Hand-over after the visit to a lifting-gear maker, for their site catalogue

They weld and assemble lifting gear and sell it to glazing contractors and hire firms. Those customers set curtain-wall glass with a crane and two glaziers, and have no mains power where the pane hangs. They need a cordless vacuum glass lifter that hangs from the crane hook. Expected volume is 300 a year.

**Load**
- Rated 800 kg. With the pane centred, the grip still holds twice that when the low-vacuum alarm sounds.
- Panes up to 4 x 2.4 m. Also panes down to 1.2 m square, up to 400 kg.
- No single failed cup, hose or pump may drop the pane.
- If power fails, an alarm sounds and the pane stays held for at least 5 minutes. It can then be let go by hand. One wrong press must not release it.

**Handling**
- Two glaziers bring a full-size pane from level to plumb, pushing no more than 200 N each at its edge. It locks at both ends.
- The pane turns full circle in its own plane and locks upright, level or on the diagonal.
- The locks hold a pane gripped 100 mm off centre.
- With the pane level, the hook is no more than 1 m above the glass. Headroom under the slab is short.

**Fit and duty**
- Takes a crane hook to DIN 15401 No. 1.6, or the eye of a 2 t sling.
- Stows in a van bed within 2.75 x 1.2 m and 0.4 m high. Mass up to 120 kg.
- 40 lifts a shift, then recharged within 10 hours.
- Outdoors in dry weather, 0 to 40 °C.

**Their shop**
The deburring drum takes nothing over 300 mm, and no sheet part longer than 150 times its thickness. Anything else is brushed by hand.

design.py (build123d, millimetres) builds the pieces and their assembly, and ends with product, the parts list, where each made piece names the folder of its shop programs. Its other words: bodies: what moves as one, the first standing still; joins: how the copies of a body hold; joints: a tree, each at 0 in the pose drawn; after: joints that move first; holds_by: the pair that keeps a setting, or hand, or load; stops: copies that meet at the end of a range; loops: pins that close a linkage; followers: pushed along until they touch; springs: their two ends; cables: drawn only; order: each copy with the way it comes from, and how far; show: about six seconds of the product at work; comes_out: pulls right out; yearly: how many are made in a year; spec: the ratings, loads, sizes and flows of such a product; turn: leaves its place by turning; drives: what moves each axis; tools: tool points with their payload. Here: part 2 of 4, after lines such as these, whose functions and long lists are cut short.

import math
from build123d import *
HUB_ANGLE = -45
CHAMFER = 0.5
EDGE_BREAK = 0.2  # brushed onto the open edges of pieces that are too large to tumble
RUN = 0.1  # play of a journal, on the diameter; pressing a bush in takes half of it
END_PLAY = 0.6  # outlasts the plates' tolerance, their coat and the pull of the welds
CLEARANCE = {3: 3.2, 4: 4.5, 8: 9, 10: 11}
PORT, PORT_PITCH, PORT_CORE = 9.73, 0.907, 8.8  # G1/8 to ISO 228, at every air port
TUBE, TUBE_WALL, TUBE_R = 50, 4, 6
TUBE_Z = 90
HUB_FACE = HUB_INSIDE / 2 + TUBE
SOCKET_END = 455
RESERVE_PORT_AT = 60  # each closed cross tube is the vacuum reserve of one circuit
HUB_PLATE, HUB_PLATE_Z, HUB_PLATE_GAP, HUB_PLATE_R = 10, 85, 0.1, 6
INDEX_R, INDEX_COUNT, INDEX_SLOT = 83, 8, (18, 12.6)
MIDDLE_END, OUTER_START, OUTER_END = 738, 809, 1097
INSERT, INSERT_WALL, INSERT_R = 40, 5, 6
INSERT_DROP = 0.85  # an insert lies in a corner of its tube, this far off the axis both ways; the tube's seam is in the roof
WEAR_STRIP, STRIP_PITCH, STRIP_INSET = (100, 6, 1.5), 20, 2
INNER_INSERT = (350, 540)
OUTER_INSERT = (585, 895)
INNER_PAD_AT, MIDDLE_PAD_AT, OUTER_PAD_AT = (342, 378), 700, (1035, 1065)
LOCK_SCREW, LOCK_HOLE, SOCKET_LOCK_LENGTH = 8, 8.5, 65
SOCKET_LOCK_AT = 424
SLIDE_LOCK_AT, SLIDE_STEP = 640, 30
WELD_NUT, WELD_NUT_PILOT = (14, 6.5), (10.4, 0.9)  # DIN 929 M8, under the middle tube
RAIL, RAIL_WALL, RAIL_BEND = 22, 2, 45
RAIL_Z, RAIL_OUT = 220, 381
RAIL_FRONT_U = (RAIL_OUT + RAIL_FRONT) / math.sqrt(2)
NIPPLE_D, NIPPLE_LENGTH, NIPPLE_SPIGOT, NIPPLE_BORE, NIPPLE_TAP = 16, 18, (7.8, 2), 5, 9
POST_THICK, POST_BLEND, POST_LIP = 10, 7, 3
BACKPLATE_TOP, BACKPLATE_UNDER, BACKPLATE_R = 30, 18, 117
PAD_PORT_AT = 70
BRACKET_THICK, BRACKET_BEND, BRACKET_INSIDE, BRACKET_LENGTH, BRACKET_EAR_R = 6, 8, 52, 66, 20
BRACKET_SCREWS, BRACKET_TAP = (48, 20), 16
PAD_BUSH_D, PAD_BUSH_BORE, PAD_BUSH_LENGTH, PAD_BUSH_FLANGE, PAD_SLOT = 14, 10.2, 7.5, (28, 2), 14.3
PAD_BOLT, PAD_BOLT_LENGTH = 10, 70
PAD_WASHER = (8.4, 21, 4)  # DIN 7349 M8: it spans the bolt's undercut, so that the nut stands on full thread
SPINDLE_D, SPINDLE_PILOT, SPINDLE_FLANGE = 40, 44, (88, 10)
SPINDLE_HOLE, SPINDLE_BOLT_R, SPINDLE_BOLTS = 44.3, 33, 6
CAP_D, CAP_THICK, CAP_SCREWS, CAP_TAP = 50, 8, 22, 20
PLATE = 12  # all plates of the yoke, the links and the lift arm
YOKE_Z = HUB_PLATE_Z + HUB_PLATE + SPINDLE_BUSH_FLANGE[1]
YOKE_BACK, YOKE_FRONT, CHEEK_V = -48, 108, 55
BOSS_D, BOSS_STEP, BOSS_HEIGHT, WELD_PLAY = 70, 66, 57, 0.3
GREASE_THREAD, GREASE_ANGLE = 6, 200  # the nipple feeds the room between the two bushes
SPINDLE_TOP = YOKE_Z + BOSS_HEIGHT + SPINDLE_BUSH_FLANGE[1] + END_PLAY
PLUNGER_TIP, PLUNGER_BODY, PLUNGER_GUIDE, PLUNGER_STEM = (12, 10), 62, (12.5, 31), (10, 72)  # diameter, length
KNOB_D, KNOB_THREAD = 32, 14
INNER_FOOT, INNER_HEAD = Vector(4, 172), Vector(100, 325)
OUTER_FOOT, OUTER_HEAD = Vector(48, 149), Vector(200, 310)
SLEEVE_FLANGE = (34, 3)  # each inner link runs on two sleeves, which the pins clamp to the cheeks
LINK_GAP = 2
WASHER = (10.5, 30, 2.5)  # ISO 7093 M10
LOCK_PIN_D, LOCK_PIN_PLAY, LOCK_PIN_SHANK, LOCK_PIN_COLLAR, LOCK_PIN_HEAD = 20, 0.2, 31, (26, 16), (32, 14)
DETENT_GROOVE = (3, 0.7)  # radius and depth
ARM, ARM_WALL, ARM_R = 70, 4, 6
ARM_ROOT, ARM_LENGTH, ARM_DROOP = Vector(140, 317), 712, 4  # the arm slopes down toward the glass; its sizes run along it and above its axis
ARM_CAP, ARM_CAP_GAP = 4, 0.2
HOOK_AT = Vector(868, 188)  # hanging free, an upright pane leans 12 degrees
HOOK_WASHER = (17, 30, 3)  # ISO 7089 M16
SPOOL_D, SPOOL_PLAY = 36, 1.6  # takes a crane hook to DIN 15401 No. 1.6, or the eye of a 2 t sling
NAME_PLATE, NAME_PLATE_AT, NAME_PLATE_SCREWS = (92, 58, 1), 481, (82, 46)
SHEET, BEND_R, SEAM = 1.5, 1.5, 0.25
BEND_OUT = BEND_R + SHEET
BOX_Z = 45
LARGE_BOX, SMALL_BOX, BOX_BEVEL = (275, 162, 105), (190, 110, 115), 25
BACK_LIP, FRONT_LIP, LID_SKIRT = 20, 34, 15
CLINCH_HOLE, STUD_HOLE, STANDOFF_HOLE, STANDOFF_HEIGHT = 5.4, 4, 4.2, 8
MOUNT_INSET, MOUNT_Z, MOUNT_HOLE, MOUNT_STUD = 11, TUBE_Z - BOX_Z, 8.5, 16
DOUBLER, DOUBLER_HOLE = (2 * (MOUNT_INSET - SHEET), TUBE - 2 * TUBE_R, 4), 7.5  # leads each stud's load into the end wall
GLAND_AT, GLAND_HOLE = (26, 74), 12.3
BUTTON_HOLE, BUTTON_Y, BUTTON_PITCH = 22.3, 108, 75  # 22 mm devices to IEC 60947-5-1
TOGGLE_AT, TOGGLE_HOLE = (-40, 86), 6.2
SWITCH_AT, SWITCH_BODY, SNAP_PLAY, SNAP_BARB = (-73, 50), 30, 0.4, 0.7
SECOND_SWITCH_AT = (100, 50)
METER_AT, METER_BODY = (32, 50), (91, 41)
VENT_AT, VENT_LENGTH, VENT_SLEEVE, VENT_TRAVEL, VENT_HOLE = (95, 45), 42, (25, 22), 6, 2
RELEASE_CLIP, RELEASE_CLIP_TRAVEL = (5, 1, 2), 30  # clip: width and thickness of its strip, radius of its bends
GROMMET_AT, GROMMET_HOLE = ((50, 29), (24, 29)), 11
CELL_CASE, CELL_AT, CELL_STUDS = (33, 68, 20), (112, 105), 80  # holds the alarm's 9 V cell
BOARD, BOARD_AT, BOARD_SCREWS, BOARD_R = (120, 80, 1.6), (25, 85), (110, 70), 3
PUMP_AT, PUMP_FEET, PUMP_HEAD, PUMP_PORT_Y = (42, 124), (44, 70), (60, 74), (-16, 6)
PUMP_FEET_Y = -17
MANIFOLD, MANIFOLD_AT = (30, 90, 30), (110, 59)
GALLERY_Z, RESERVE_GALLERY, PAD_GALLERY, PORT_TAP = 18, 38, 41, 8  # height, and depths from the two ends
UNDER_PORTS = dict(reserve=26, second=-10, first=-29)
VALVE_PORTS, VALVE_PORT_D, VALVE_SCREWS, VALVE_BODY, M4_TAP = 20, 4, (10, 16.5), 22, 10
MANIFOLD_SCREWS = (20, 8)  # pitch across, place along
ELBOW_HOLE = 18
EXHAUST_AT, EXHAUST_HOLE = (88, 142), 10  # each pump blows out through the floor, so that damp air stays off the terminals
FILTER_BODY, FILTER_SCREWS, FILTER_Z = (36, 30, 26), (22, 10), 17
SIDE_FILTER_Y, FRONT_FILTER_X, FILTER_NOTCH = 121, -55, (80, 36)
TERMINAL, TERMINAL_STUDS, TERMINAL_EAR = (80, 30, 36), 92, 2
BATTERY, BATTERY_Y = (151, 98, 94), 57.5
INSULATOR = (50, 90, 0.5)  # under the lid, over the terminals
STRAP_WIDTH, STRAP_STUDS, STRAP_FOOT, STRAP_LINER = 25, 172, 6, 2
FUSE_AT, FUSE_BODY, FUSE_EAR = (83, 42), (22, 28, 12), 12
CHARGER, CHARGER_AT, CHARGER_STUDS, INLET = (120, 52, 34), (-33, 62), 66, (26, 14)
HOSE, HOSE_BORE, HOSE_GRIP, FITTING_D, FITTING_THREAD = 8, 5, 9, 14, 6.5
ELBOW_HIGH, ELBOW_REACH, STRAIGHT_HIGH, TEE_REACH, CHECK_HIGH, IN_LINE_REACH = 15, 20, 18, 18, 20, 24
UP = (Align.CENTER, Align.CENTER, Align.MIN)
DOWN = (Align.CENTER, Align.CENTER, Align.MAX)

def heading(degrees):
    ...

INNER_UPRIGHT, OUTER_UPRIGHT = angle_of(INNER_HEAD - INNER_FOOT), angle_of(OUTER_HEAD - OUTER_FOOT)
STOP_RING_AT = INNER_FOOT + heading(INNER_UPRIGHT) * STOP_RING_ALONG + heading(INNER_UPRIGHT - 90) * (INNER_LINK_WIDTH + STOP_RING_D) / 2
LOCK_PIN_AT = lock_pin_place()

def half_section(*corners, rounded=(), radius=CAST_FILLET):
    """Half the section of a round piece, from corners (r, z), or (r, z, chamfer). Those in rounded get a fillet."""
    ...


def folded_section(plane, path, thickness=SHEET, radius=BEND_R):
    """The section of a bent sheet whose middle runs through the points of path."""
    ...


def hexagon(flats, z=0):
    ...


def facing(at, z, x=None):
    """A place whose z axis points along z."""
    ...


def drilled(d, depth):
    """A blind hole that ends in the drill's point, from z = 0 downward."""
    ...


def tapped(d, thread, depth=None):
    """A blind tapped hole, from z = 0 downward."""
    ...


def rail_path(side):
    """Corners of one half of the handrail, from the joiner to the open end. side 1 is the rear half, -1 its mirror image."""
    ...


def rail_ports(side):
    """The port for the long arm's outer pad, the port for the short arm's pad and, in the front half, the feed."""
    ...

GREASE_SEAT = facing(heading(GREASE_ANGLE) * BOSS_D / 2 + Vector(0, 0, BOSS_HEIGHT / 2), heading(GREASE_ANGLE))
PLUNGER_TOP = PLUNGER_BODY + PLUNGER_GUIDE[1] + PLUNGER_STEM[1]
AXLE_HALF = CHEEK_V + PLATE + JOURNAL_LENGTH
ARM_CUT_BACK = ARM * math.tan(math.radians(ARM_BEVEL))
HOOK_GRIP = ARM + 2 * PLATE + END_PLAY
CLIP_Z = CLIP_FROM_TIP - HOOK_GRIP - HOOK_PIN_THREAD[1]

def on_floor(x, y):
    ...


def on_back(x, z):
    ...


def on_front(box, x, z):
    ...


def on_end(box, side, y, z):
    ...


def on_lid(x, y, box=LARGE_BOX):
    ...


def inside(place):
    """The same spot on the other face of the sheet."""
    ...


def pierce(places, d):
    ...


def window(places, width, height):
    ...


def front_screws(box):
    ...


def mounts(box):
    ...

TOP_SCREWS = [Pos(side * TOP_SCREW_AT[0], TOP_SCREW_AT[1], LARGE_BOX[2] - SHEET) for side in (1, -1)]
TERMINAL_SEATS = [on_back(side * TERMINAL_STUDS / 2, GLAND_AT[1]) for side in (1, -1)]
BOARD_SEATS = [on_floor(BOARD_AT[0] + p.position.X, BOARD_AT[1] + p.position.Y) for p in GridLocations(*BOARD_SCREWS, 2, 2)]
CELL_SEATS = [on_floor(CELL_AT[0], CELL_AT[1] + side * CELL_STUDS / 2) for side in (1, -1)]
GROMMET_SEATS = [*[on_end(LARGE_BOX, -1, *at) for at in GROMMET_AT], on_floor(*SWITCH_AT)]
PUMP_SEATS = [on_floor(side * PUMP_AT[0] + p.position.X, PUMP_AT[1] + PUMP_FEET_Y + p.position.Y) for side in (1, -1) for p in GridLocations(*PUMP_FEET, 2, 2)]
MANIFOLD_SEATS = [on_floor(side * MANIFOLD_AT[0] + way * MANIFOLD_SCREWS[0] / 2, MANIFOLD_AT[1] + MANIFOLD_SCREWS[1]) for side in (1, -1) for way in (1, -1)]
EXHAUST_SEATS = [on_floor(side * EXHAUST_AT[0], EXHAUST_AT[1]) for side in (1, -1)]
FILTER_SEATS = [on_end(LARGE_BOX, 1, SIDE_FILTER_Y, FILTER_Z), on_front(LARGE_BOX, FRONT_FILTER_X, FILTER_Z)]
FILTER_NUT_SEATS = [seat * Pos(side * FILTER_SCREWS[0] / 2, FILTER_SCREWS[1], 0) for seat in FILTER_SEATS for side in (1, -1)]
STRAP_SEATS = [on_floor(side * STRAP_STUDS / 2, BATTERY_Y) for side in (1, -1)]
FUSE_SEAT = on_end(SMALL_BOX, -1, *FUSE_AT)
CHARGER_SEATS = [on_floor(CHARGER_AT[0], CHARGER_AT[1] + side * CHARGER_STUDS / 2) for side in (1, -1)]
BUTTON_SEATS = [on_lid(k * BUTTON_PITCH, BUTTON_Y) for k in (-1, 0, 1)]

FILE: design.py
def tray(box):
    """A box without its lid: floor, back wall, front lip and end walls. A large box has a lip for the lid's screws along its back."""
    # The four upright corner seams are TIG welded before coating; they are drawn open, as folded
    (length, depth, height), half = box, SHEET / 2
    front, wall_x, wall_top = depth - SHEET, length / 2 - SHEET, height - SHEET
    if box == LARGE_BOX:
        back = [(BACK_LIP, wall_top - half), (half, wall_top - half)]
        top = [(front, wall_top - BOX_BEVEL), (front - BOX_BEVEL, wall_top), (0, wall_top)]
    else:
        back = [(half, wall_top - BEND_R)]
        top = [(front, wall_top - BEND_R), (front - BEND_R, wall_top), (BEND_R, wall_top), (0, wall_top - BEND_R)]
    with BuildPart() as body:
        extrude(folded_section(Plane.YZ, [*back, (half, half), (front - half, half), (front - half, FRONT_LIP)]), wall_x - SEAM, both=True)
        with Locations((0, depth / 2, 0)), GridLocations(length, 0, 2, 1):
            Box(2 * BEND_OUT, depth, BEND_OUT, align=UP, mode=Mode.SUBTRACT)  # corner reliefs
        ends = [(-wall_x - half, FRONT_LIP), (-wall_x - half, half), (wall_x + half, half), (wall_x + half, FRONT_LIP)]
        extrude(folded_section(Plane.XZ.offset(-BEND_OUT), ends), front - 2 * BEND_OUT, dir=(0, 1, 0))
        with BuildSketch(Plane.YZ.offset(wall_x), Plane.YZ.offset(-wall_x - SHEET)):
            Polygon((0, BEND_OUT), (front, BEND_OUT), *top, align=None)
        extrude(amount=SHEET)
        pierce(mounts(box), MOUNT_HOLE)
        pierce(front_screws(box) + (TOP_SCREWS if box == LARGE_BOX else []), CLINCH_HOLE)
    return body.part


def brushed_tray(folded):
    """A large box with the free edges of its end walls broken."""
    with BuildPart() as box:
        add(folded)
        walls = box.faces().filter_by(Plane.YZ).sort_by(Axis.X)
        chamfer([edge for wall in (walls[0], walls[-1]) for edge in wall.outer_wire().edges() if edge.center().Z > 2 * BEND_OUT], EDGE_BREAK)
    return box.part


def folded_control_box():
    with BuildPart() as box:
        add(tray(LARGE_BOX))
        pierce([on_end(LARGE_BOX, 1, *GLAND_AT), on_end(LARGE_BOX, -1, *VENT_AT)], GLAND_HOLE)
        pierce(GROMMET_SEATS, GROMMET_HOLE)
        pierce(CELL_SEATS, STUD_HOLE)
        pierce(BOARD_SEATS, STANDOFF_HOLE)
        window([on_end(LARGE_BOX, 1, *SECOND_SWITCH_AT)], SWITCH_BODY + SNAP_PLAY, SWITCH_BODY + SNAP_PLAY)
    return box.part


def make_control_box():
    return brushed_tray(folded_control_box())


def folded_pump_box():
    first, second = UNDER_PORTS["first"], UNDER_PORTS["second"]
    with BuildPart() as box:
        add(tray(LARGE_BOX))
        pierce([on_end(LARGE_BOX, side, *GLAND_AT) for side in (1, -1)], GLAND_HOLE)
        pierce(PUMP_SEATS + MANIFOLD_SEATS, CLEARANCE[4])
        pierce(EXHAUST_SEATS, EXHAUST_HOLE)
        pierce(TERMINAL_SEATS, STUD_HOLE)
        pierce(FILTER_NUT_SEATS, CLINCH_HOLE)
        with BuildSketch(), Locations(*[(side * MANIFOLD_AT[0], MANIFOLD_AT[1]) for side in (1, -1)]):
            with Locations((0, UNDER_PORTS["reserve"])):
                Circle(ELBOW_HOLE / 2)
            with Locations((0, (first + second) / 2)):
                SlotCenterToCenter(second - first, ELBOW_HOLE, rotation=90)
        extrude(amount=SHEET, mode=Mode.SUBTRACT)
    return box.part


def make_pump_box():
    return brushed_tray(folded_pump_box())


def make_battery_box():
    with BuildPart() as box:
        add(tray(SMALL_BOX))
        pierce([on_end(SMALL_BOX, -1, *GLAND_AT)], GLAND_HOLE)
        pierce([*STRAP_SEATS, FUSE_SEAT], STUD_HOLE)
    return box.part


def make_charger_box():
    with BuildPart() as box:
        add(tray(SMALL_BOX))
        pierce([on_end(SMALL_BOX, side, *GLAND_AT) for side in (1, -1)], GLAND_HOLE)
        pierce(TERMINAL_SEATS + CHARGER_SEATS, STUD_HOLE)
        window([on_end(SMALL_BOX, -1, CHARGER_AT[1], SHEET + CHARGER[2] / 2)], *INLET)
    return box.part


def lid(box):
    """Top and front wall in one: bevelled on a large box, hooked over the back wall of a small one."""
    (length, depth, height), half = box, SHEET / 2
    top, front = height - half, depth - half
    if box == LARGE_BOX:
        path = [(0, top), (front - BOX_BEVEL, top), (front, top - BOX_BEVEL), (front, BEND_OUT)]
    else:
        path = [(-SEAM - half, height - LID_SKIRT), (-SEAM - half, top), (front, top), (front, BEND_OUT)]
    with BuildPart() as cover:
        extrude(folded_section(Plane.YZ, path), length / 2, both=True)
        pierce([seat * Pos(0, 0, SHEET) for seat in front_screws(box) + (TOP_SCREWS if box == LARGE_BOX else [])], CLEARANCE[4])
    return cover.part


def brushed_lid(folded):
    """A large lid with its rim broken all round the outside."""
    with BuildPart() as cover:
        add(folded)
        outside = cover.faces().filter_by(lambda face: face.area > LARGE_BOX[0] * SHEET + 1 and face.normal_at().Y + face.normal_at().Z > 0)
        edges = [edge for face in outside for edge in face.outer_wire().edges()]
        chamfer([edge for edge in edges if edges.count(edge) == 1], EDGE_BREAK)
    return cover.part


def folded_control_lid():
    with BuildPart() as cover:
        add(lid(LARGE_BOX))
        pierce(BUTTON_SEATS, BUTTON_HOLE)
        pierce([on_lid(*TOGGLE_AT)], TOGGLE_HOLE)
        window([on_lid(*SWITCH_AT)], SWITCH_BODY + SNAP_PLAY, SWITCH_BODY + SNAP_PLAY)
        window([on_lid(*METER_AT)], METER_BODY[0] + SNAP_PLAY, METER_BODY[1] + SNAP_PLAY)
    return cover.part


def make_control_lid():
    return brushed_lid(folded_control_lid())


def folded_pump_lid():
    with BuildPart() as cover:
        add(lid(LARGE_BOX))
        window([on_front(LARGE_BOX, FRONT_FILTER_X, 0) * Pos(0, 0, SHEET)], FILTER_NOTCH[0], 2 * FILTER_NOTCH[1])
    return cover.part


def make_pump_lid():
    return brushed_lid(folded_pump_lid())


def make_small_lid():
    return lid(SMALL_BOX)


def make_box_doubler():
    with BuildPart() as plate:
        with BuildSketch():
            RectangleRounded(*DOUBLER[:2], 2)
            Circle(DOUBLER_HOLE / 2, mode=Mode.SUBTRACT)
        extrude(amount=DOUBLER[2])
    return plate.part


def make_battery_strap():
    half = SHEET / 2
    foot, leg, top = STRAP_STUDS / 2 + STRAP_FOOT, BATTERY[0] / 2 + STRAP_LINER + half, BATTERY[2] + STRAP_LINER + half
    with BuildPart() as strap:
        extrude(folded_section(Plane.XZ, [(-foot, half), (-leg, half), (-leg, top), (leg, top), (leg, half), (foot, half)]), STRAP_WIDTH / 2, both=True)
        with GridLocations(STRAP_STUDS, 0, 2, 1):
            Hole(CLEARANCE[4] / 2)
    return strap.part


def make_valve_manifold():
    """Two galleries, one from each end: reserve at +y, pads at -y. The solenoid valve on top joins them."""
    _, length, height = MANIFOLD
    with BuildPart() as block:
        Box(*MANIFOLD, align=UP)
        for side, depth in ((1, RESERVE_GALLERY), (-1, PAD_GALLERY)):
            with Locations(facing((0, side * length / 2, GALLERY_Z), (0, side, 0))):
                add(tapped(PORT, PORT_TAP, depth), mode=Mode.SUBTRACT)
        with Locations(*[on_floor(0, y) for y in UNDER_PORTS.values()]):
            add(tapped(PORT, PORT_TAP, GALLERY_Z - 1), mode=Mode.SUBTRACT)
        with Locations((0, 0, height)), GridLocations(0, VALVE_PORTS, 1, 2):
            add(drilled(VALVE_PORT_D, height - GALLERY_Z - 1), mode=Mode.SUBTRACT)
        with Locations(*[Pos(side * VALVE_SCREWS[0], side * VALVE_SCREWS[1], height) for side in (1, -1)], *[on_floor(side * MANIFOLD_SCREWS[0] / 2, MANIFOLD_SCREWS[1]) for side in (1, -1)]):
            add(tapped(4, M4_TAP), mode=Mode.SUBTRACT)
    return block.part


def make_relay_board():
    with BuildPart() as board:
        with BuildSketch():
            RectangleRounded(*BOARD[:2], BOARD_R)
            with GridLocations(*BOARD_SCREWS, 2, 2):
                Circle(CLEARANCE[3] / 2, mode=Mode.SUBTRACT)
        extrude(amount=BOARD[2])
    return board.part


# ---------------------------------------------------------------- standard parts, to their catalogue sizes

def cap_screw(d, length):
    """ISO 4762"""
    head, key = {4: (7, 3), 8: (13, 6), 10: (16, 8)}[d]
    with BuildPart() as screw:
        revolve(half_section((0, -length), (d / 2, -length, CHAMFER), (d / 2, 0), (head / 2, 0), (head / 2, d, d / 10), (0, d)), Axis.Z)
        extrude(hexagon(key, d), -0.55 * d, mode=Mode.SUBTRACT)
    return screw.part


def button_screw(d, length):
    """ISO 7380"""
    head, key = {3: (5.7, 2), 4: (7.6, 2.5)}[d]
    high = 0.55 * d
    with BuildPart() as screw:
        revolve(half_section((0, -length), (d / 2, -length, d / 10), (d / 2, 0), (head / 2, 0), (head / 2, 0.15 * high), (0.4 * head, 0.65 * high), (0.22 * head, high), (0, high)), Axis.Z)
        extrude(hexagon(key, high), -0.6 * high, mode=Mode.SUBTRACT)
    return screw.part


SHOULDER_SCREW = (8, 13, 16, 7, 5, (6.2, 3))  # thread and its length, head and its height, key, undercut


def make_pad_bolt():
    """ISO 7379. Washer and nut seat on the shoulder, so the tube that it passes through isn't crushed."""
    (thread_d, thread_length, head, high, key, (neck_d, neck)), d, length = SHOULDER_SCREW, PAD_BOLT, PAD_BOLT_LENGTH
    tip = -length - thread_length
    with BuildPart() as screw:
        revolve(half_section(
            (0, tip), (thread_d / 2, tip, CHAMFER), (thread_d / 2, -length - neck), (neck_d / 2, -length - neck), (neck_d / 2, -length),
            (d / 2, -length), (d / 2, 0), (head / 2, 0), (head / 2, high, CHAMFER), (0, high)), Axis.Z)
        extrude(hexagon(key, high), -0.6 * high, mode=Mode.SUBTRACT)
    return screw.part


def make_slide_lock_screw():
    """ISO 4017 M8 x 16"""
    with BuildPart() as bolt:
        extrude(hexagon(13), 5.3)
        Cylinder(LOCK_SCREW / 2, 16, align=DOWN)
    return bolt.part


def nut(d, flats, high):
    with BuildPart() as body:
        extrude(hexagon(flats), high)
        Hole(d / 2)
    return body.part


def lock_nut(d):
    """A hexagon to ISO 4032, with the locking collar on top"""
    flats, high, total = {4: (7, 3.2, 5), 8: (13, 6.8, 9.2), 16: (24, 14.8, 19.6)}[d]
    with BuildPart() as body:
        extrude(hexagon(flats), high)
        with Locations((0, 0, high)):
            Cone(0.47 * flats, 0.4 * flats, total - high, align=UP)
        Hole(d / 2)
    return body.part


def washer(bore, d, thickness):
    with BuildPart() as ring:
        Cylinder(d / 2, thickness, align=UP)
        Hole(bore / 2)
    return ring.part


def make_flange_nut():
    with BuildPart() as body:
        extrude(hexagon(10), 6)
        Cylinder(7, 1.2, align=UP)
        Hole(3)
    return body.part


def make_weld_nut():
    (flats, high), (pilot_d, pilot) = WELD_NUT, WELD_NUT_PILOT
    with BuildPart() as body:
        extrude(hexagon(flats), high)
        Cylinder(pilot_d / 2, pilot, align=DOWN)
        Hole(LOCK_SCREW / 2)
    return body.part


def make_grease_nipple():
    """DIN 71412 A"""
    with BuildPart() as nipple:
        revolve(half_section((0, -5), (GREASE_THREAD / 2, -5, CHAMFER), (GREASE_THREAD / 2, 3), (2.3, 5), (3.25, 7), (2.3, 9.5), (0, 9.5)), Axis.Z)
        extrude(hexagon(7), 3)
    return nipple.part


def make_weld_stud():
    with BuildPart() as stud:
        Cylinder(3, MOUNT_STUD, align=UP)
        Cylinder(3.75, 0.8, align=UP)
    return stud.part


def make_clinch_nut():
    with BuildPart() as body:
        Cylinder(7.9 / 2, 2, align=UP)
        Cylinder(CLINCH_HOLE / 2, 0.9, align=DOWN)
        Hole(2)
    return body.part


def make_clinch_stud():
    with BuildPart() as stud:
        Cylinder(STUD_HOLE / 2, 10, align=UP)
    return stud.part


def make_standoff():
    return washer(3, STANDOFF_HOLE, STANDOFF_HEIGHT)


TRUNK = 6.5  # the cable that runs from box to box
GLAND_OUT, GLAND_IN = 22, 8


def make_cable_gland():
    with BuildPart() as gland:
        revolve(half_section((0, -GLAND_IN), (6, -GLAND_IN), (6, 5.5), (8.3, 5.5), (8.3, 17), (6, GLAND_OUT), (0, GLAND_OUT)), Axis.Z)
        extrude(hexagon(15), 3.5)
        Hole(TRUNK / 2)
    return gland.part


def make_grommet():
    neck = GROMMET_HOLE / 2
    with BuildPart() as grommet:
        revolve(half_section((HOSE / 2, -SHEET - 2), (neck + 1, -SHEET - 2, 0.8), (neck + 1, -SHEET), (neck, -SHEET), (neck, 0), (neck + 2, 0), (neck + 2, 2, 0.8), (HOSE / 2, 2)), Axis.Z)
    return grommet.part


# ---------------------------------------------------------------- bought units

def hose_socket(reach):
    """The push-in end of a fitting, along z from the fitting's centre."""
    with BuildPart() as end:
        revolve(half_section((0, 0), (FITTING_D / 2 - 1.5, 0), (FITTING_D / 2 - 1.5, reach - 11), (FITTING_D / 2, reach - 10), (FITTING_D / 2, reach - 3), (5, reach - 3), (5, reach - 1.5), (6.5, reach - 1.5), (6.5, reach), (0, reach)), Axis.Z)
    return end.part


def hose_way(reach):
    with BuildPart() as way:
        revolve(half_section((0, 0), (HOSE_BORE / 2, 0), (HOSE_BORE / 2, reach - HOSE_GRIP), (HOSE / 2, reach - HOSE_GRIP), (HOSE / 2, reach), (0, reach)), Axis.Z)
    return way.part


def swivel_elbow(high):
    """G1/8 downward from z = 0, hose along x."""
    branch = facing((0, 0, high), (1, 0, 0))
    with BuildPart() as elbow:
        Cylinder(PORT / 2, FITTING_THREAD, align=DOWN)
        extrude(hexagon(FITTING_D), 5)
        revolve(half_section((0, 0), (6.5, 0), (6.5, high + FITTING_D / 2, 2), (0, high + FITTING_D / 2)), Axis.Z)
        with Locations(branch):
            add(hose_socket(ELBOW_REACH))
            add(hose_way(ELBOW_REACH), mode=Mode.SUBTRACT)
        with Locations((0, 0, high + 3)):
            Cylinder(3, 2 * high, align=DOWN, mode=Mode.SUBTRACT)
    return elbow.part


def make_elbow_fitting():
    return swivel_elbow(ELBOW_HIGH)


def make_check_valve():
    return swivel_elbow(CHECK_HIGH)


def make_straight_fitting():
    with BuildPart() as fitting:
        Cylinder(PORT / 2, FITTING_THREAD, align=DOWN)
        extrude(hexagon(FITTING_D), 5)
        add(hose_socket(STRAIGHT_HIGH))
        add(hose_way(STRAIGHT_HIGH), mode=Mode.SUBTRACT)
        Hole(HOSE_BORE / 2)
    return fitting.part


def make_tee_fitting():
    """Runs along x, branches along z."""
    ends = [facing((0, 0, 0), way) for way in ((1, 0, 0), (-1, 0, 0), (0, 0, 1))]
    with BuildPart() as tee:
        Box(13, 13, 13)
        with Locations(*ends):
            add(hose_socket(TEE_REACH))
        with Locations(*ends):
            add(hose_way(TEE_REACH), mode=Mode.SUBTRACT)
        Box(6, 6, 6, mode=Mode.SUBTRACT)
    return tee.part


def in_line(body_d, body):
    """A hose socket at each end of z, and a body between them."""
    ends = [facing((0, 0, 0), (0, 0, way)) for way in (1, -1)]
    with BuildPart() as fitting:
        Cylinder(body_d / 2, body)
        chamfer(fitting.edges().filter_by(GeomType.CIRCLE), 1)
        with Locations(*ends):
            add(hose_socket(IN_LINE_REACH))
        with Locations(*ends):
            add(hose_way(IN_LINE_REACH), mode=Mode.SUBTRACT)
    return fitting.part


def make_hose_coupling():
    """Socket and plug as coupled"""
    return in_line(17, 18)


def make_vent_check_valve():
    return in_line(16, 10)


def make_pump_silencer():
    """It is also the nut of the fitting in the box's floor."""
    with BuildPart() as silencer:
        extrude(hexagon(FITTING_D), PORT_TAP)
        Cylinder(6, 2 * PORT_TAP, align=UP)
        Cylinder(PORT / 2, PORT_TAP, align=UP, mode=Mode.SUBTRACT)
    return silencer.part


def make_port_plug():
    with BuildPart() as plug:
        Cylinder(PORT / 2, FITTING_THREAD, align=DOWN)
        Cylinder(7, 3, align=UP)
        extrude(hexagon(5, 3), -5, mode=Mode.SUBTRACT)
    return plug.part


MOTOR_D, MOTOR_Z, MOTOR_LENGTH = 45, 34, 84
PUMP_INLET, PUMP_EXHAUST = (Pos(0, y, PUMP_HEAD[1]) for y in PUMP_PORT_Y)
MOTOR_SHAFT, ARMATURE, ECCENTRIC = 6, (30, 34, 72), (18, 2)  # armature: diameter, from, to; eccentric: diameter, throw
ON_MOTOR = facing((0, 0, MOTOR_Z), (0, -1, 0), (1, 0, 0))


def make_vacuum_pump():
    """Motor along -y, open crankcase, diaphragm head with its four screws, inlet and exhaust, on four rubber feet."""
    with BuildPart() as pump:
        with Locations((0, PUMP_FEET_Y, 0)):
            with GridLocations(*PUMP_FEET, 2, 2):
                Cylinder(6, 8, align=UP)
            with Locations((0, 0, 8)):
                Box(PUMP_FEET[0] + 12, PUMP_FEET[1] + 12, 2.5, align=UP)
        with BuildSketch(Plane.XY.offset(10)):
            RectangleRounded(50, 50, 6)
        extrude(amount=PUMP_HEAD[0] - 10)
        with BuildSketch(Plane.XY.offset(PUMP_HEAD[0])):
            Circle(30)
            with GridLocations(44, 44, 2, 2):
                Circle(6)
        extrude(amount=PUMP_HEAD[1] - PUMP_HEAD[0])
        with Locations((0, 0, PUMP_HEAD[1])), GridLocations(44, 44, 2, 2):
            Cylinder(3.5, 2.5, align=UP)
        with Locations(ON_MOTOR):
            Cylinder(MOTOR_D / 2, MOTOR_LENGTH, align=UP)
            Hole((MOTOR_SHAFT + RUN) / 2)
            with Locations((0, 0, ARMATURE[1] - END_PLAY)):
                Cylinder(ARMATURE[0] / 2 + 0.5, ARMATURE[2] - ARMATURE[1] + 2 * END_PLAY, align=UP, mode=Mode.SUBTRACT)
            with Locations((0, 0, 12)):
                Cylinder(17, 40, align=DOWN, mode=Mode.SUBTRACT)
        with Locations(PUMP_INLET, PUMP_EXHAUST):
            Cylinder(PORT / 2, PORT_TAP, align=DOWN, mode=Mode.SUBTRACT)
        with Locations((0, PUMP_FEET_Y, 0)), GridLocations(*PUMP_FEET, 2, 2):
            Cylinder(2, 8, align=UP, mode=Mode.SUBTRACT)
    return pump.part


def make_pump_rotor():
    """Armature, shaft and the eccentric that works the diaphragm."""
    (d, start, end), (eccentric_d, throw) = ARMATURE, ECCENTRIC
    with BuildPart() as rotor:
        revolve(half_section((0, -10), (MOTOR_SHAFT / 2, -10), (MOTOR_SHAFT / 2, start), (d / 2, start), (d / 2, end), (MOTOR_SHAFT / 2, end), (MOTOR_SHAFT / 2, MOTOR_LENGTH), (0, MOTOR_LENGTH)), Axis.Z)
        with Locations((0, throw, 0)):
            Cylinder(eccentric_d / 2, 12)
    return rotor.part


COIL, COIL_PITCH = (24, 22, 19), 20  # two on one stem: vent below, suction above


def make_solenoid_valve():
    with BuildPart() as valve:
        Box(MANIFOLD[0], 44, VALVE_BODY, align=UP)
        with BuildSketch(*[Plane.XY.offset(VALVE_BODY + n * COIL_PITCH) for n in (0, 1)]):
            RectangleRounded(*COIL[:2], 4)
        extrude(amount=COIL[2])
        Cylinder(6, VALVE_BODY + 2 * COIL_PITCH + 3, align=UP)
        with Locations(*[(side * VALVE_SCREWS[0], side * VALVE_SCREWS[1], 0) for side in (1, -1)]):
            Hole(CLEARANCE[4] / 2)
        with GridLocations(0, VALVE_PORTS, 1, 2):
            Cylinder(VALVE_PORT_D / 2, 12, align=UP, mode=Mode.SUBTRACT)
        with Locations((0, 0, 11)):
            Box(5, VALVE_PORTS + 5, 4, mode=Mode.SUBTRACT)
    return valve.part


def make_air_filter():
    """Its back lies on z = 0, the air passes along x and the bowl hangs toward -y."""
    length, height, depth = FILTER_BODY
    with BuildPart() as body:
        Box(*FILTER_BODY, align=UP)
        chamfer(body.edges().filter_by(Axis.X), 1.5)
        bowl = Plane((0, -height / 2, depth / 2 + 1), x_dir=(1, 0, 0), z_dir=(0, -1, 0))
        with BuildSketch(bowl):
            RegularPolygon(10, 6, major_radius=False)
        extrude(amount=8)
        with Locations(bowl):
            Cylinder(9, 20, align=UP)
        with Locations(*[facing((side * length / 2, 0, depth / 2), (side, 0, 0)) for side in (1, -1)]):
            Cylinder(PORT / 2, PORT_TAP, align=DOWN, mode=Mode.SUBTRACT)
            Cylinder(3, length, align=DOWN, mode=Mode.SUBTRACT)
        with Locations((0, FILTER_SCREWS[1], 0)), GridLocations(FILTER_SCREWS[0], 0, 2, 1):
            Hole(CLEARANCE[4] / 2)
    return body.part


VENT_HEX, VENT_IN = 7, 16


def make_release_valve():
    """The sleeve covers its vent holes until it is slid outward. Its inlet, inside the box, is blanked."""
    with BuildPart() as body:
        Cylinder(6, VENT_IN, align=DOWN)
        Cylinder(7, VENT_LENGTH, align=UP)
        for z in (0, VENT_LENGTH - VENT_HEX):
            extrude(hexagon(17, z), VENT_HEX)
        Cylinder(HOSE_BORE / 2, VENT_LENGTH, align=UP, mode=Mode.SUBTRACT)
        with Locations((0, 0, VENT_LENGTH)):
            Cylinder(PORT / 2, PORT_TAP, align=DOWN, mode=Mode.SUBTRACT)
        with Locations(facing((0, 0, VENT_HEX + VENT_TRAVEL - VENT_HOLE), (1, 0, 0))):
            Hole(VENT_HOLE / 2)
    return body.part


def make_release_valve_sleeve():
    d, length = VENT_SLEEVE
    with BuildPart() as slider:
        revolve(half_section((7.05, 0), (d / 2, 0, 1), (d / 2, 6), (d / 2 - 1.5, 8), (d / 2 - 1.5, length - 8), (d / 2, length - 6), (d / 2, length, 1), (7.05, length)), Axis.Z)
    return slider.part


def make_release_clip():
    """Blocks the sleeve until it is pulled off upward. Drawn as sprung onto the valve: free, its legs stand 1 closer."""
    width, thickness, bend = RELEASE_CLIP
    leg, neck = 7 + thickness / 2, 3
    side = [(-leg - 2, -13), (-leg, -8), (-leg, leg * math.tan(math.radians(22.5))), (-neck, leg * math.sqrt(2) - neck), (-neck, 22)]
    with BuildPart() as clip:
        extrude(folded_section(Plane.XY, [*side, *[(-x, y) for x, y in side[::-1]]], thickness, bend), width / 2, both=True)
    return clip.part


def snap_case(width, height, depth, bezel, face):
    """A panel instrument: a bezel on z = 0, and a case behind it with a barb on each long side."""
    with BuildPart() as case:
        Box(width + 2 * bezel, height + 2 * bezel, face, align=UP)
        chamfer(case.edges().group_by(Axis.Z)[-1], 1)
        Box(width, height, depth, align=DOWN)
        with BuildSketch(Plane.YZ):
            Polygon((-height / 2, -SHEET - 6), (height / 2, -SHEET - 6), (height / 2 + SNAP_BARB, -SHEET), (-height / 2 - SNAP_BARB, -SHEET), align=None)
        extrude(amount=5, both=True)
    return case.part


METER_DEPTH, METER_FACE, METER_WINDOW = 22, 3, (70, 32, 1)
SWITCH_FACE, SWITCH_WINDOW = 5, (24, 15, 1)


def make_voltmeter():
    with BuildPart() as meter:
        add(snap_case(*METER_BODY, METER_DEPTH, 2.5, METER_FACE))
        with Locations((0, 0, METER_FACE)):
            Box(*METER_WINDOW, align=DOWN, mode=Mode.SUBTRACT)
        with Locations((METER_BODY[0] / 2 - 4, -12, METER_FACE)):
            Cylinder(3, 1, align=UP)
    return meter.part


def make_vacuum_switch():
    with BuildPart() as switch:
        add(snap_case(SWITCH_BODY, SWITCH_BODY, SWITCH_BODY, 1.5, SWITCH_FACE))
        with Locations((0, 4, SWITCH_FACE)):
            Box(*SWITCH_WINDOW, align=DOWN, mode=Mode.SUBTRACT)
        with Locations((0, -9.5, SWITCH_FACE)), GridLocations(8.5, 0, 3, 1):
            Box(6, 4, 0.8, align=UP)
        with Locations((0, 0, -SWITCH_BODY)):
            Cylinder(PORT / 2, PORT_TAP, align=UP, mode=Mode.SUBTRACT)
    return switch.part


def display(size):
    with BuildPart() as pane:
        Box(*size, align=DOWN)
    return pane.part


BUTTON_DEPTH, BUTTON_BEZEL = 36, 8


def button_body(bezel_d):
    with BuildPart() as body:
        revolve(half_section((0, -BUTTON_DEPTH), (9.5, -BUTTON_DEPTH), (9.5, -14), (11, -14), (11, 0), (bezel_d / 2, 0), (bezel_d / 2, BUTTON_BEZEL, 1.5), (9.5, BUTTON_BEZEL), (9.5, 3), (0, 3)), Axis.Z)
    return body.part


def make_suction_button_cap():
    with BuildPart() as cap:
        revolve(half_section((0, 3), (9.4, 3), (9.4, BUTTON_BEZEL + 0.5, 0.8), (0, BUTTON_BEZEL - 0.5)), Axis.Z)
    return cap.part


def make_release_button_cap():
    with BuildPart() as cap:
        revolve(half_section((0, 3), (9.4, 3), (9.4, BUTTON_BEZEL + 3), (13, BUTTON_BEZEL + 3), (13, BUTTON_BEZEL + 9, 2), (0, BUTTON_BEZEL + 10)), Axis.Z)
    return cap.part


def make_buzzer_lamp():
    with BuildPart() as lamp:
        revolve(half_section((0, -BUTTON_DEPTH), (9.5, -BUTTON_DEPTH), (9.5, -14), (11, -14), (11, 0), (14.5, 0), (14.5, 4), (13.5, 4), (13, 15, 3), (0, 16)), Axis.Z)
        with Locations((0, 0, 17)), GridLocations(5, 0, 3, 1):
            Box(1.5, 11, 5, align=DOWN, mode=Mode.SUBTRACT)
    return lamp.part


TOGGLE_DEPTH = 18


def make_power_switch():
    """z = 0 is the outside of the lid."""
    with BuildPart() as switch:
        with Locations((0, 0, -SHEET)):
            Box(13, 8, 10, align=DOWN)
            Box(10, 0.8, TOGGLE_DEPTH - SHEET, align=DOWN)
            Cylinder(3, SHEET + 5, align=UP)
        Cylinder(1.5, 14.5, align=UP)
    return switch.part


def make_alarm_cell():
    """A closed case with two ears along y, and the cell in it."""
    with BuildPart() as case:
        with BuildSketch():
            RectangleRounded(*CELL_CASE[:2], 2)
        extrude(amount=CELL_CASE[2])
        Box(14, CELL_STUDS + 12, TERMINAL_EAR, align=UP)
        with GridLocations(0, CELL_STUDS, 1, 2):
            Hole(CLEARANCE[4] / 2)
    return case.part


def make_terminal_block():
    length, width, height = TERMINAL
    with BuildPart() as block:
        Box(*TERMINAL, align=UP)
        Box(TERMINAL_STUDS + 12, 14, TERMINAL_EAR, align=UP)
        with GridLocations(TERMINAL_STUDS, 0, 2, 1):
            Hole(CLEARANCE[4] / 2)
        with Locations((0, 0, height)), GridLocations(length / 10, width - 10, 10, 2):
            Box(4.5, 4.5, 5, align=DOWN, mode=Mode.SUBTRACT)
    return block.part


BATTERY_TABS = (55, 60, 7)  # along, apart, height: F2 tabs, 6.3 mm


def make_battery():
    with BuildPart() as battery:
        Box(*BATTERY, align=UP)
        fillet(battery.edges(), 2)
        with Locations((BATTERY_TABS[0], 0, BATTERY[2])), GridLocations(0, BATTERY_TABS[1], 1, 2):
            Box(12, 6.3, BATTERY_TABS[2], align=UP)
    return battery.part


def make_fuse_holder():
    """z = 0 lies on the wall. The body stands above its ear, toward -y, with the fuse's cap on top."""
    width, height, depth = FUSE_BODY
    with BuildPart() as holder:
        with Locations((0, -FUSE_EAR / 2 - height / 2, 0)):
            Box(*FUSE_BODY, align=UP)
        fillet(holder.edges().filter_by(Axis.Y), 2)
        with Locations((0, -FUSE_EAR / 2 - height, depth / 2)):
            Box(width - 5, 8, depth - 4)
        Box(FUSE_EAR, FUSE_EAR, TERMINAL_EAR, align=UP)
        Hole(CLEARANCE[4] / 2)
    return holder.part


def make_battery_pad():
    """As squeezed between the back wall and the battery."""
    with BuildPart() as pad:
        Box(100, 60, BATTERY_Y - BATTERY[1] / 2 - SHEET, align=UP)
    return pad.part


def make_lid_insulator():
    with BuildPart() as film:
        Box(*INSULATOR, align=UP)
    return film.part


def make_strap_liner():
    """As squeezed between the strap and the battery."""
    length, _, height = BATTERY
    with BuildPart() as liner:
        with Locations((0, 0, height + STRAP_LINER)):
            Box(length + 2 * STRAP_LINER, STRAP_WIDTH, height - 2 * BEND_OUT, align=DOWN)
        fillet(liner.edges().filter_by(Axis.Y).group_by(Axis.Z)[-1], BEND_R)
        Box(*BATTERY, align=UP, mode=Mode.SUBTRACT)
    return liner.part


def make_battery_charger():
    length, _, height = CHARGER
    with BuildPart() as charger:
        Box(*CHARGER, align=UP)
        fillet(charger.edges().filter_by(Axis.X).group_by(Axis.Z)[-1], 4)
        Box(16, CHARGER_STUDS + 12, TERMINAL_EAR, align=UP)
        with GridLocations(0, CHARGER_STUDS, 1, 2):
            Hole(CLEARANCE[4] / 2)
        with BuildSketch(Plane.YZ.offset(-length / 2)), Locations((0, height / 2)):
            SlotOverall(20.5, 11.5)  # inlet IEC 60320 C8
            with GridLocations(8.6, 0, 2, 1):
                Circle(1.2, mode=Mode.SUBTRACT)
        extrude(amount=15, mode=Mode.SUBTRACT)
    return charger.part


# ---------------------------------------------------------------- where everything stands

HUB = Rot(0, 0, HUB_ANGLE)
RIGHT, LEFT = (Rot(0, 0, a) * Pos(0, TUBE / 2, TUBE_Z) for a in (0, 180))
REAR, FRONT = (Rot(0, 0, a) * Pos(0, -TUBE / 2, TUBE_Z) for a in (90, 270))
LONG_ARMS, ARMS = [RIGHT, LEFT], [RIGHT, LEFT, REAR, FRONT]
CONTROL, PUMPS, CHARGING, SUPPLY = (HUB * Rot(0, 0, a) * Pos(0, HUB_FACE, BOX_Z) for a in (90, 270, 0, 180))
BOXES = [CONTROL, PUMPS, CHARGING, SUPPLY]
BOX_SIZES = [LARGE_BOX, LARGE_BOX, SMALL_BOX, SMALL_BOX]
MOUNTS = [box * seat for box, size in zip(BOXES, BOX_SIZES) for seat in mounts(size)]
SIDES = (-1, 1)  # near, far

# The two pads beside the control box stand in the outer of their two holes, as does the left outer pad.
PADS = [arm * Pos(x, 0, -TUBE_Z) * Rot(0, 0, turn) for arm, x, turn in (
    (RIGHT, INNER_PAD_AT[0], 0), (RIGHT, MIDDLE_PAD_AT, 0), (RIGHT, OUTER_PAD_AT[0], 0),
    (LEFT, INNER_PAD_AT[1], 0), (LEFT, MIDDLE_PAD_AT, 0), (LEFT, OUTER_PAD_AT[1], 0),
    (REAR, INNER_PAD_AT[1], 180), (FRONT, INNER_PAD_AT[0], 180))]
PAD_ELBOW_TURNS = (10, 90, 90, 0, 90, 170, 110, 150)


def plate_pair(inner_v, place=HUB):
    """For two plates drawn in (u, z), the near one first."""
    return [place * facing((0, v, 0), (0, -1, 0), (1, 0, 0)) for v in (-inner_v, inner_v + PLATE)]


def on_pivot(at, v, way):
    """On a pivot's axis at v, with z pointing to +v or -v."""
    return HUB * facing((at.X, v, at.Y), (0, way, 0), (1, 0, 0))


def rail_end(side):
    before, end = rail_path(side)[-2:]
    return facing(end + Vector(0, 0, RAIL_Z), end - before)

def tee_at(place, at, run, branch):
    run, branch = Vector(run).normalized(), Vector(branch)
    return place * facing(at, branch - run * branch.dot(run), run)


LIFT_ARM = HUB * Pos(ARM_ROOT.X, 0, ARM_ROOT.Y) * Rot(0, ARM_DROOP, 0)
HOOK_PIN = on_pivot(HOOK_AT, -ARM / 2 - PLATE, -1)
INNER_V, OUTER_V = CHEEK_V - SLEEVE_FLANGE[1] - LINK_GAP - PLATE, CHEEK_V + PLATE + LINK_GAP
INSERT_FACE = INSERT / 2 - INSERT_DROP
STRIP_SEATS = [seat * Pos(0, side * STRIP_PITCH / 2, 0) for seat in (Pos(0, 0, INSERT_FACE), facing((0, INSERT_FACE, 0), (0, 1, 0), (1, 0, 0))) for side in SIDES]
PINS = [(at, side) for at in (INNER_FOOT, STOP_RING_AT, INNER_HEAD) for side in SIDES]
AXLE_ENDS = [(at, side) for at in (OUTER_FOOT, OUTER_HEAD) for side in SIDES]
LATCH = HUB * Pos(INDEX_R, 0, HUB_PLATE_Z + HUB_PLATE)
LOCK_PIN = on_pivot(LOCK_PIN_AT, -CHEEK_V - PLATE, -1)
DETENT = LOCK_PIN * facing((DETENT_GROOVE[1] - (LOCK_PIN_D - LOCK_PIN_PLAY) / 2, 0, -PLATE / 2), (-1, 0, 0))
RESERVE_TUBES = [HUB * Rot(0, 0, a) * Pos(0, TUBE / 2 - HUB_FACE, TUBE_Z) for a in (90, 270)]
NIPPLES = [facing(at + Vector(0, 0, RAIL_Z - RAIL / 2), (0, 0, -1), way) for side, ways in ((1, ((-1, 0, 0), (0, -1, 0))), (-1, ((1, 0, 0), (0, 1, 0), (1, 0, 0)))) for at, way in zip(rail_ports(side), ways)]
NIPPLE_MOUTHS = [at * Pos(0, 0, NIPPLE_LENGTH) for at in NIPPLES]
VACUUM_PUMPS = [PUMPS * Pos(side * PUMP_AT[0], PUMP_AT[1], SHEET) for side in (1, -1)]
MANIFOLDS = [PUMPS * Pos(side * MANIFOLD_AT[0], MANIFOLD_AT[1], SHEET) for side in (1, -1)]  # circuits 1 and 2
FILTERS = [PUMPS * seat for seat in FILTER_SEATS]
FILTER_PORTS = [[at * facing((side * FILTER_BODY[0] / 2, 0, FILTER_BODY[2] / 2), (side, 0, 0), way) for side, way in zip((1, -1), ways)] for at, ways in zip(FILTERS, (((0, 0, 1), (0, 1, 0)), ((0, 1, 0), (0, -1, -0.3))))]
VENT = CONTROL * on_end(LARGE_BOX, -1, *VENT_AT)
VACUUM_SWITCHES = [CONTROL * on_lid(*SWITCH_AT), CONTROL * on_end(LARGE_BOX, 1, *SECOND_SWITCH_AT)]
SWITCH_PORTS = [at * Pos(0, 0, -SWITCH_BODY) * Rot(0, 180, 0) for at in VACUUM_SWITCHES]
BUZZER, GREEN, RED = (CONTROL * seat for seat in BUTTON_SEATS)
GLANDS = [box * on_end(size, side, *GLAND_AT) for box, size, side in (
    (CONTROL, LARGE_BOX, 1), (PUMPS, LARGE_BOX, -1), (PUMPS, LARGE_BOX, 1), (CHARGING, SMALL_BOX, -1), (CHARGING, SMALL_BOX, 1), (SUPPLY, SMALL_BOX, -1))]
LID_NUT_SEATS = [box * seat for box, size in zip(BOXES, BOX_SIZES) for seat in front_screws(size) + (TOP_SCREWS if size == LARGE_BOX else [])]
STUD_SEATS = [box * seat for box, seats in ((PUMPS, TERMINAL_SEATS), (CHARGING, TERMINAL_SEATS + CHARGER_SEATS), (SUPPLY, [*STRAP_SEATS, FUSE_SEAT]), (CONTROL, CELL_SEATS)) for seat in seats]
STRAP_NUTS, FUSE_NUT, CELL_NUTS = (7, 8), 9, (10, 11)
VENT_DIP = 20  # the release valve's hose slopes down to pass under the hub


def under_manifold(k, port, degrees):
    return MANIFOLDS[k] * facing((0, UNDER_PORTS[port], 0), (0, 0, -1), heading(degrees))


ELBOWS = {
    **{f"pad {k + 1}": pad * Pos(0, PAD_PORT_AT, BACKPLATE_TOP) * Rot(0, 0, turn) for k, (pad, turn) in enumerate(zip(PADS, PAD_ELBOW_TURNS))},
    **dict(zip(("right rail", "rear rail", "left rail", "front rail"), NIPPLE_MOUTHS)),
    **{f"reserve tube {k + 1}": tube * facing((RESERVE_PORT_AT, 0, -TUBE / 2), (0, 0, -1), way) for k, (tube, way) in enumerate(zip(RESERVE_TUBES, ((-1, 0, 0), (0, 1, 0))))},
    "reserve 1": under_manifold(0, "reserve", 180), "sense 1": under_manifold(0, "second", 205), "feed 1": under_manifold(0, "first", 270),
    "reserve 2": under_manifold(1, "reserve", 0), "feed 2": under_manifold(1, "second", 130), "sense 2": under_manifold(1, "first", 290),
    "filter 1 in": FILTER_PORTS[0][0], "filter 1 out": FILTER_PORTS[0][1], "filter 2 out": FILTER_PORTS[1][1],
    "switch 2": SWITCH_PORTS[1],
    "release": VENT * Pos(0, 0, VENT_LENGTH) * Rot(0, 0, -VENT_DIP),
    **{f"{name} {k + 1}": pump * port * Rot(0, 0, 180 * k) for name, port in (("pump", PUMP_INLET), ("exhaust", PUMP_EXHAUST)) for k, pump in enumerate(VACUUM_PUMPS)},
}
STRAIGHTS = {"rail feed": NIPPLE_MOUTHS[4], "filter 2 in": FILTER_PORTS[1][0], "switch 1": SWITCH_PORTS[0], **{f"exhaust {k + 1}": inside(PUMPS * seat) for k, seat in enumerate(EXHAUST_SEATS)}}
TEES = {
    **{name: tee_at(arm, (485, 10, -38), (1, 0, 0), (0, 1, 0)) for name, arm in zip(("right", "left"), LONG_ARMS)},
    "hub": tee_at(HUB, (120, -10, 58), (0, 1, 0), (1, 0, -0.4)),
    "vent 1": tee_at(HUB, (0, -115, 44), (-1, -0.4, 0), (0, 1, 0.2)),
    "release": tee_at(CONTROL, (-LARGE_BOX[0] / 2 - VENT_LENGTH - ELBOW_HIGH, *GROMMET_AT[0]), (0, -1, -math.tan(math.radians(VENT_DIP))), (1, 0, 0)),
    "vent 2": tee_at(CONTROL, (-52, *GROMMET_AT[1]), (1, 0, 0), (0, 1, 0)),
}
COUPLINGS = {
    "right outer": RIGHT * facing((436, 103, 20), (1, 0.1, -0.3)), "left outer": LEFT * facing((483, 60, 10), (1, -0.1, -0.1)),
    **{f"{name} middle": arm * facing((563, 52, -18), (0.7, 0.7, 0.3)) for name, arm in zip(("right", "left"), LONG_ARMS)},
}
VENT_CHECKS = {"check 1": HUB * facing((-75, -145, 46), (1, 0.4, -0.05)), "check 2": CONTROL * facing((-52, 80, 30), (0, -1, 0))}  # each lets air in along z
IN_LINE = COUPLINGS | VENT_CHECKS
BATTERY_PLACE = SUPPLY * Pos(0, BATTERY_Y, SHEET)
BOARD_PLACE = CONTROL * Pos(*BOARD_AT, STANDOFF_HEIGHT)

PLACES = {
    "Hub plate": [HUB * Pos(0, 0, HUB_PLATE_Z)],
    "Hub side tube": [HUB * Rot(0, 0, a) * Pos(0, TUBE / 2 - HUB_FACE, TUBE_Z) for a in (0, 180)],
    "Reserve tube": RESERVE_TUBES,
    "Socket": [*LONG_ARMS, REAR * Rot(180, 0, 0), FRONT * Rot(180, 0, 0)],
    "Weld stud": [seat * Rot(180, 0, 0) for seat in MOUNTS],
    "Rail post": [arm * facing((RAIL_OUT - POST_THICK / 2, 0, TUBE / 2), (1, 0, 0), (0, 1, 0)) for arm in ARMS],
    "Rear handrail": [Pos(0, 0, RAIL_Z)],
    "Front handrail": [Pos(0, 0, RAIL_Z)],
    "Rail joiner": [on_pivot(Vector(RAIL_FRONT_U, RAIL_Z), 0, 1)],
    "Rail plug": [rail_end(1), rail_end(-1)],
    "Rail nipple": NIPPLES,
    "Middle tube": LONG_ARMS, "Inner insert": LONG_ARMS, "Outer tube": LONG_ARMS, "Outer insert": LONG_ARMS,
    "Wear strip": [arm * Pos(tail + STRIP_INSET, 0, 0) * seat for tail in (INNER_INSERT[0], OUTER_INSERT[0]) for arm in LONG_ARMS for seat in STRIP_SEATS],
    "Tube plug": [arm * facing((x, 0, 0), (1, 0, 0), (0, 1, 0)) for arm, x in zip(ARMS, (OUTER_END, OUTER_END, SOCKET_END, SOCKET_END))],
    "Socket lock screw": [arm * Pos(SOCKET_LOCK_AT, 0, TUBE / 2) for arm in LONG_ARMS],
    "Socket lock nut": [arm * facing((SOCKET_LOCK_AT, 0, -TUBE / 2), (0, 0, -1)) for arm in LONG_ARMS],
    "Weld nut": [arm * facing((SLIDE_LOCK_AT, 0, -TUBE / 2), (0, 0, -1)) for arm in LONG_ARMS],
    "Slide lock screw": [arm * facing((SLIDE_LOCK_AT, 0, -TUBE / 2 - WELD_NUT[1]), (0, 0, -1)) for arm in LONG_ARMS],
    "Pad backplate": PADS, "Suction cup": PADS, "Pad bracket": PADS,
    "Bracket screw, thread lock": [pad * Pos(0, 0, BACKPLATE_TOP + BRACKET_THICK) * at for pad in PADS for at in GridLocations(*BRACKET_SCREWS, 2, 2)],
    "Pad spring": [pad * Pos(0, 0, BACKPLATE_TOP) for pad in PADS],
    "Pad bush": [pad * facing((0, side * (TUBE / 2 + PAD_BUSH_LENGTH), TUBE_Z), (0, side, 0)) for pad in PADS for side in SIDES],
    "Pad bolt": [pad * facing((0, PAD_BOLT_LENGTH / 2, TUBE_Z), (0, 1, 0)) for pad in PADS],
    "Pad washer": [pad * facing((0, -PAD_BOLT_LENGTH / 2, TUBE_Z), (0, -1, 0)) for pad in PADS],
    "Pad nut, thread lock": [pad * facing((0, -PAD_BOLT_LENGTH / 2 - PAD_WASHER[2], TUBE_Z), (0, -1, 0)) for pad in PADS],
    "Spindle": [HUB * Pos(0, 0, HUB_PLATE_Z)],
    "Spindle screw, thread lock": [HUB * Pos(0, 0, HUB_PLATE_Z - SPINDLE_FLANGE[1]) * at * Rot(180, 0, 0) for at in PolarLocations(SPINDLE_BOLT_R, SPINDLE_BOLTS)],
    "Spindle cap": [HUB * Pos(0, 0, SPINDLE_TOP)],
    "Cap screw, thread lock": [HUB * Pos(0, side * CAP_SCREWS / 2, SPINDLE_TOP + CAP_THICK) for side in SIDES],
    "Spindle bush": [Pos(0, 0, YOKE_Z) * Rot(180, 0, 0), Pos(0, 0, YOKE_Z + BOSS_HEIGHT)],
    "Yoke base": [HUB * Pos(0, 0, YOKE_Z)], "Yoke boss": [HUB * Pos(0, 0, YOKE_Z)],
    "Grease nipple": [HUB * Pos(0, 0, YOKE_Z) * GREASE_SEAT],
    "Near yoke cheek": plate_pair(CHEEK_V)[:1], "Far yoke cheek": plate_pair(CHEEK_V)[1:],
    "Stop lug": plate_pair(INNER_V),
    "Latch housing": [HUB * Pos(INDEX_R, 0, YOKE_Z)],
    "Latch plunger": [LATCH],
    "Latch spring": [LATCH * Pos(0, 0, PLUNGER_BODY)],
    "Latch knob": [LATCH * Pos(0, 0, PLUNGER_TOP - KNOB_THREAD)],
    "Inner link": [at * Pos(INNER_FOOT) * Rot(0, 0, INNER_UPRIGHT) for at in plate_pair(INNER_V)],
    "Outer link": [at * Pos(OUTER_FOOT) * Rot(0, 0, OUTER_UPRIGHT) for at in plate_pair(OUTER_V)],
    "Link bush": [on_pivot(at, side * v, side * way) for ends, v, way in (((INNER_FOOT, INNER_HEAD), INNER_V + PLATE, 1), ((OUTER_FOOT, OUTER_HEAD), OUTER_V, -1)) for side in SIDES for at in ends],
    "Pivot pin": [on_pivot(at, side * (CHEEK_V + PLATE), side) for at, side in PINS],
    "Pivot sleeve": [on_pivot(at, side * (CHEEK_V - SLEEVE_FLANGE[1]), side) for side in SIDES for at in (INNER_FOOT, INNER_HEAD)],
    "Stop ring": [on_pivot(STOP_RING_AT, side * CHEEK_V, -side) for side in SIDES],
    "Link axle": [on_pivot(at, 0, 1) for at in (OUTER_FOOT, OUTER_HEAD)],
    "Pivot washer": [on_pivot(at, side * (INNER_V - END_PLAY), -side) for at, side in PINS] + [on_pivot(at, side * AXLE_HALF, side) for at, side in AXLE_ENDS],
    "Pivot nut, thread lock": [on_pivot(at, side * (INNER_V - END_PLAY - WASHER[2]), -side) for at, side in PINS],
    "Axle screw, thread lock": [on_pivot(at, side * (AXLE_HALF + WASHER[2]), side) for at, side in AXLE_ENDS],
    "Lock bush": [on_pivot(LOCK_PIN_AT, -CHEEK_V, 1)],
    "Tilt lock pin": [LOCK_PIN],
    "Ball plunger": [DETENT], "Plunger ball": [DETENT],
    "Lift arm tube": [LIFT_ARM],
    "Arm cap": [LIFT_ARM * facing((x, 0, 0), (way, 0, 0), (0, 1, 0)) for x, way in ((ARM_CAP, -1), (ARM_LENGTH - ARM_CUT_BACK - ARM_CAP, 1))],
    "Arm spacer": [LIFT_ARM * Pos(0, side * (CHEEK_V + ARM / 2) / 2, 0) for side in SIDES],
    "Near arm cheek": plate_pair(CHEEK_V, LIFT_ARM)[:1], "Far arm cheek": plate_pair(CHEEK_V, LIFT_ARM)[1:],
    "Fork plate": plate_pair(ARM / 2, LIFT_ARM),
    "Hook pin": [HOOK_PIN], "Hook clip": [HOOK_PIN * Pos(0, 0, CLIP_Z)],
    "Hook spool": [on_pivot(HOOK_AT, (SPOOL_PLAY - ARM) / 2, 1)],
    "Hook washer": [on_pivot(HOOK_AT, HOOK_GRIP - ARM / 2 - PLATE, 1)],
    "Hook nut": [on_pivot(HOOK_AT, HOOK_GRIP - ARM / 2 - PLATE + HOOK_WASHER[2], 1)],
    "Name plate": [LIFT_ARM * Pos(NAME_PLATE_AT, 0, ARM / 2)],
    "Plate screw": [LIFT_ARM * Pos(NAME_PLATE_AT, 0, ARM / 2 + NAME_PLATE[2]) * at for at in GridLocations(*NAME_PLATE_SCREWS, 2, 2)],
    "Control box": [CONTROL], "Pump box": [PUMPS], "Charger box": [CHARGING], "Battery box": [SUPPLY],
    "Control lid": [CONTROL], "Pump lid": [PUMPS], "Small lid": [CHARGING, SUPPLY],
    "Rating plate": [box * on_lid(0, SMALL_BOX[1] / 2, SMALL_BOX) for box in (CHARGING, SUPPLY)],
    "Box doubler": [inside(seat) for seat in MOUNTS],
    "Flange nut": [inside(seat) * Pos(0, 0, DOUBLER[2]) for seat in MOUNTS],
    "Clinch nut": [inside(seat) for seat in LID_NUT_SEATS + [PUMPS * seat for seat in FILTER_NUT_SEATS]],
    "Lid screw": [seat * Pos(0, 0, SHEET) for seat in LID_NUT_SEATS],
    "Clinch stud": [seat * Rot(180, 0, 0) for seat in STUD_SEATS],
    "Lock nut M4": [inside(seat) * Pos(0, 0, SHEET if n in STRAP_NUTS else TERMINAL_EAR) for n, seat in enumerate(STUD_SEATS, 1)],
    "Cable gland": GLANDS,
    "Gland nut": [inside(at) for at in (*GLANDS, VENT)],
    "Grommet": [CONTROL * seat for seat in GROMMET_SEATS],
    "Alarm cell": [CONTROL * Pos(*CELL_AT, SHEET)],
    "Standoff": [CONTROL * seat * Rot(180, 0, 0) for seat in BOARD_SEATS],
    "Relay board": [BOARD_PLACE],
    "Board screw": [BOARD_PLACE * Pos(0, 0, BOARD[2]) * at for at in GridLocations(*BOARD_SCREWS, 2, 2)],
    "Buzzer lamp": [BUZZER], "Suction button": [GREEN], "Suction button cap": [GREEN], "Release button": [RED], "Release button cap": [RED],
    "Panel nut": [inside(at) for at in (BUZZER, GREEN, RED)],
    "Power switch": [CONTROL * on_lid(*TOGGLE_AT)], "Switch nut": [CONTROL * on_lid(*TOGGLE_AT)],
    "Voltmeter": [CONTROL * on_lid(*METER_AT)],
    "Voltmeter display": [CONTROL * on_lid(*METER_AT) * Pos(0, 0, METER_FACE)],
    "Vacuum switch": VACUUM_SWITCHES,
    "Vacuum switch display": [at * Pos(0, 4, SWITCH_FACE) for at in VACUUM_SWITCHES],
    "Release valve": [VENT],
    "Release valve sleeve": [VENT * Pos(0, 0, VENT_HEX)],
    "Release clip": [VENT * Pos(0, 0, VENT_HEX + VENT_SLEEVE[1] + VENT_TRAVEL / 2)],
    "Vacuum pump": VACUUM_PUMPS, "Pump rotor": [at * ON_MOTOR for at in VACUUM_PUMPS],
    "Pump silencer": [PUMPS * seat for seat in EXHAUST_SEATS],
    "Valve manifold": MANIFOLDS,
    "Floor screw, thread lock": [PUMPS * seat for seat in PUMP_SEATS + MANIFOLD_SEATS],
    "Solenoid valve": [at * Pos(0, 0, MANIFOLD[2]) for at in MANIFOLDS],
    "Valve screw": [at * Pos(side * VALVE_SCREWS[0], side * VALVE_SCREWS[1], MANIFOLD[2] + VALVE_BODY) for at in MANIFOLDS for side in SIDES],
    "Check valve": [at * facing((0, MANIFOLD[1] / 2, GALLERY_Z), (0, 1, 0), (0, 0, 1)) for at in MANIFOLDS],
    "Port plug": [at * facing((0, -MANIFOLD[1] / 2, GALLERY_Z), (0, -1, 0)) for at in MANIFOLDS],
    "Air filter": FILTERS,
    "Filter screw": [PUMPS * seat * Pos(0, 0, FILTER_BODY[2]) for seat in FILTER_NUT_SEATS],
    "Terminal block": [inside(box * on_back(0, GLAND_AT[1])) for box in (PUMPS, CHARGING)],
    "Battery": [BATTERY_PLACE], "Battery strap": [BATTERY_PLACE], "Strap liner": [BATTERY_PLACE],
    "Fuse holder": [inside(SUPPLY * FUSE_SEAT)],
    "Battery pad": [inside(SUPPLY * on_back(0, MOUNT_Z))],
    "Lid insulator": [inside(SUPPLY * on_lid(BATTERY_TABS[0], BATTERY_Y, SMALL_BOX))],
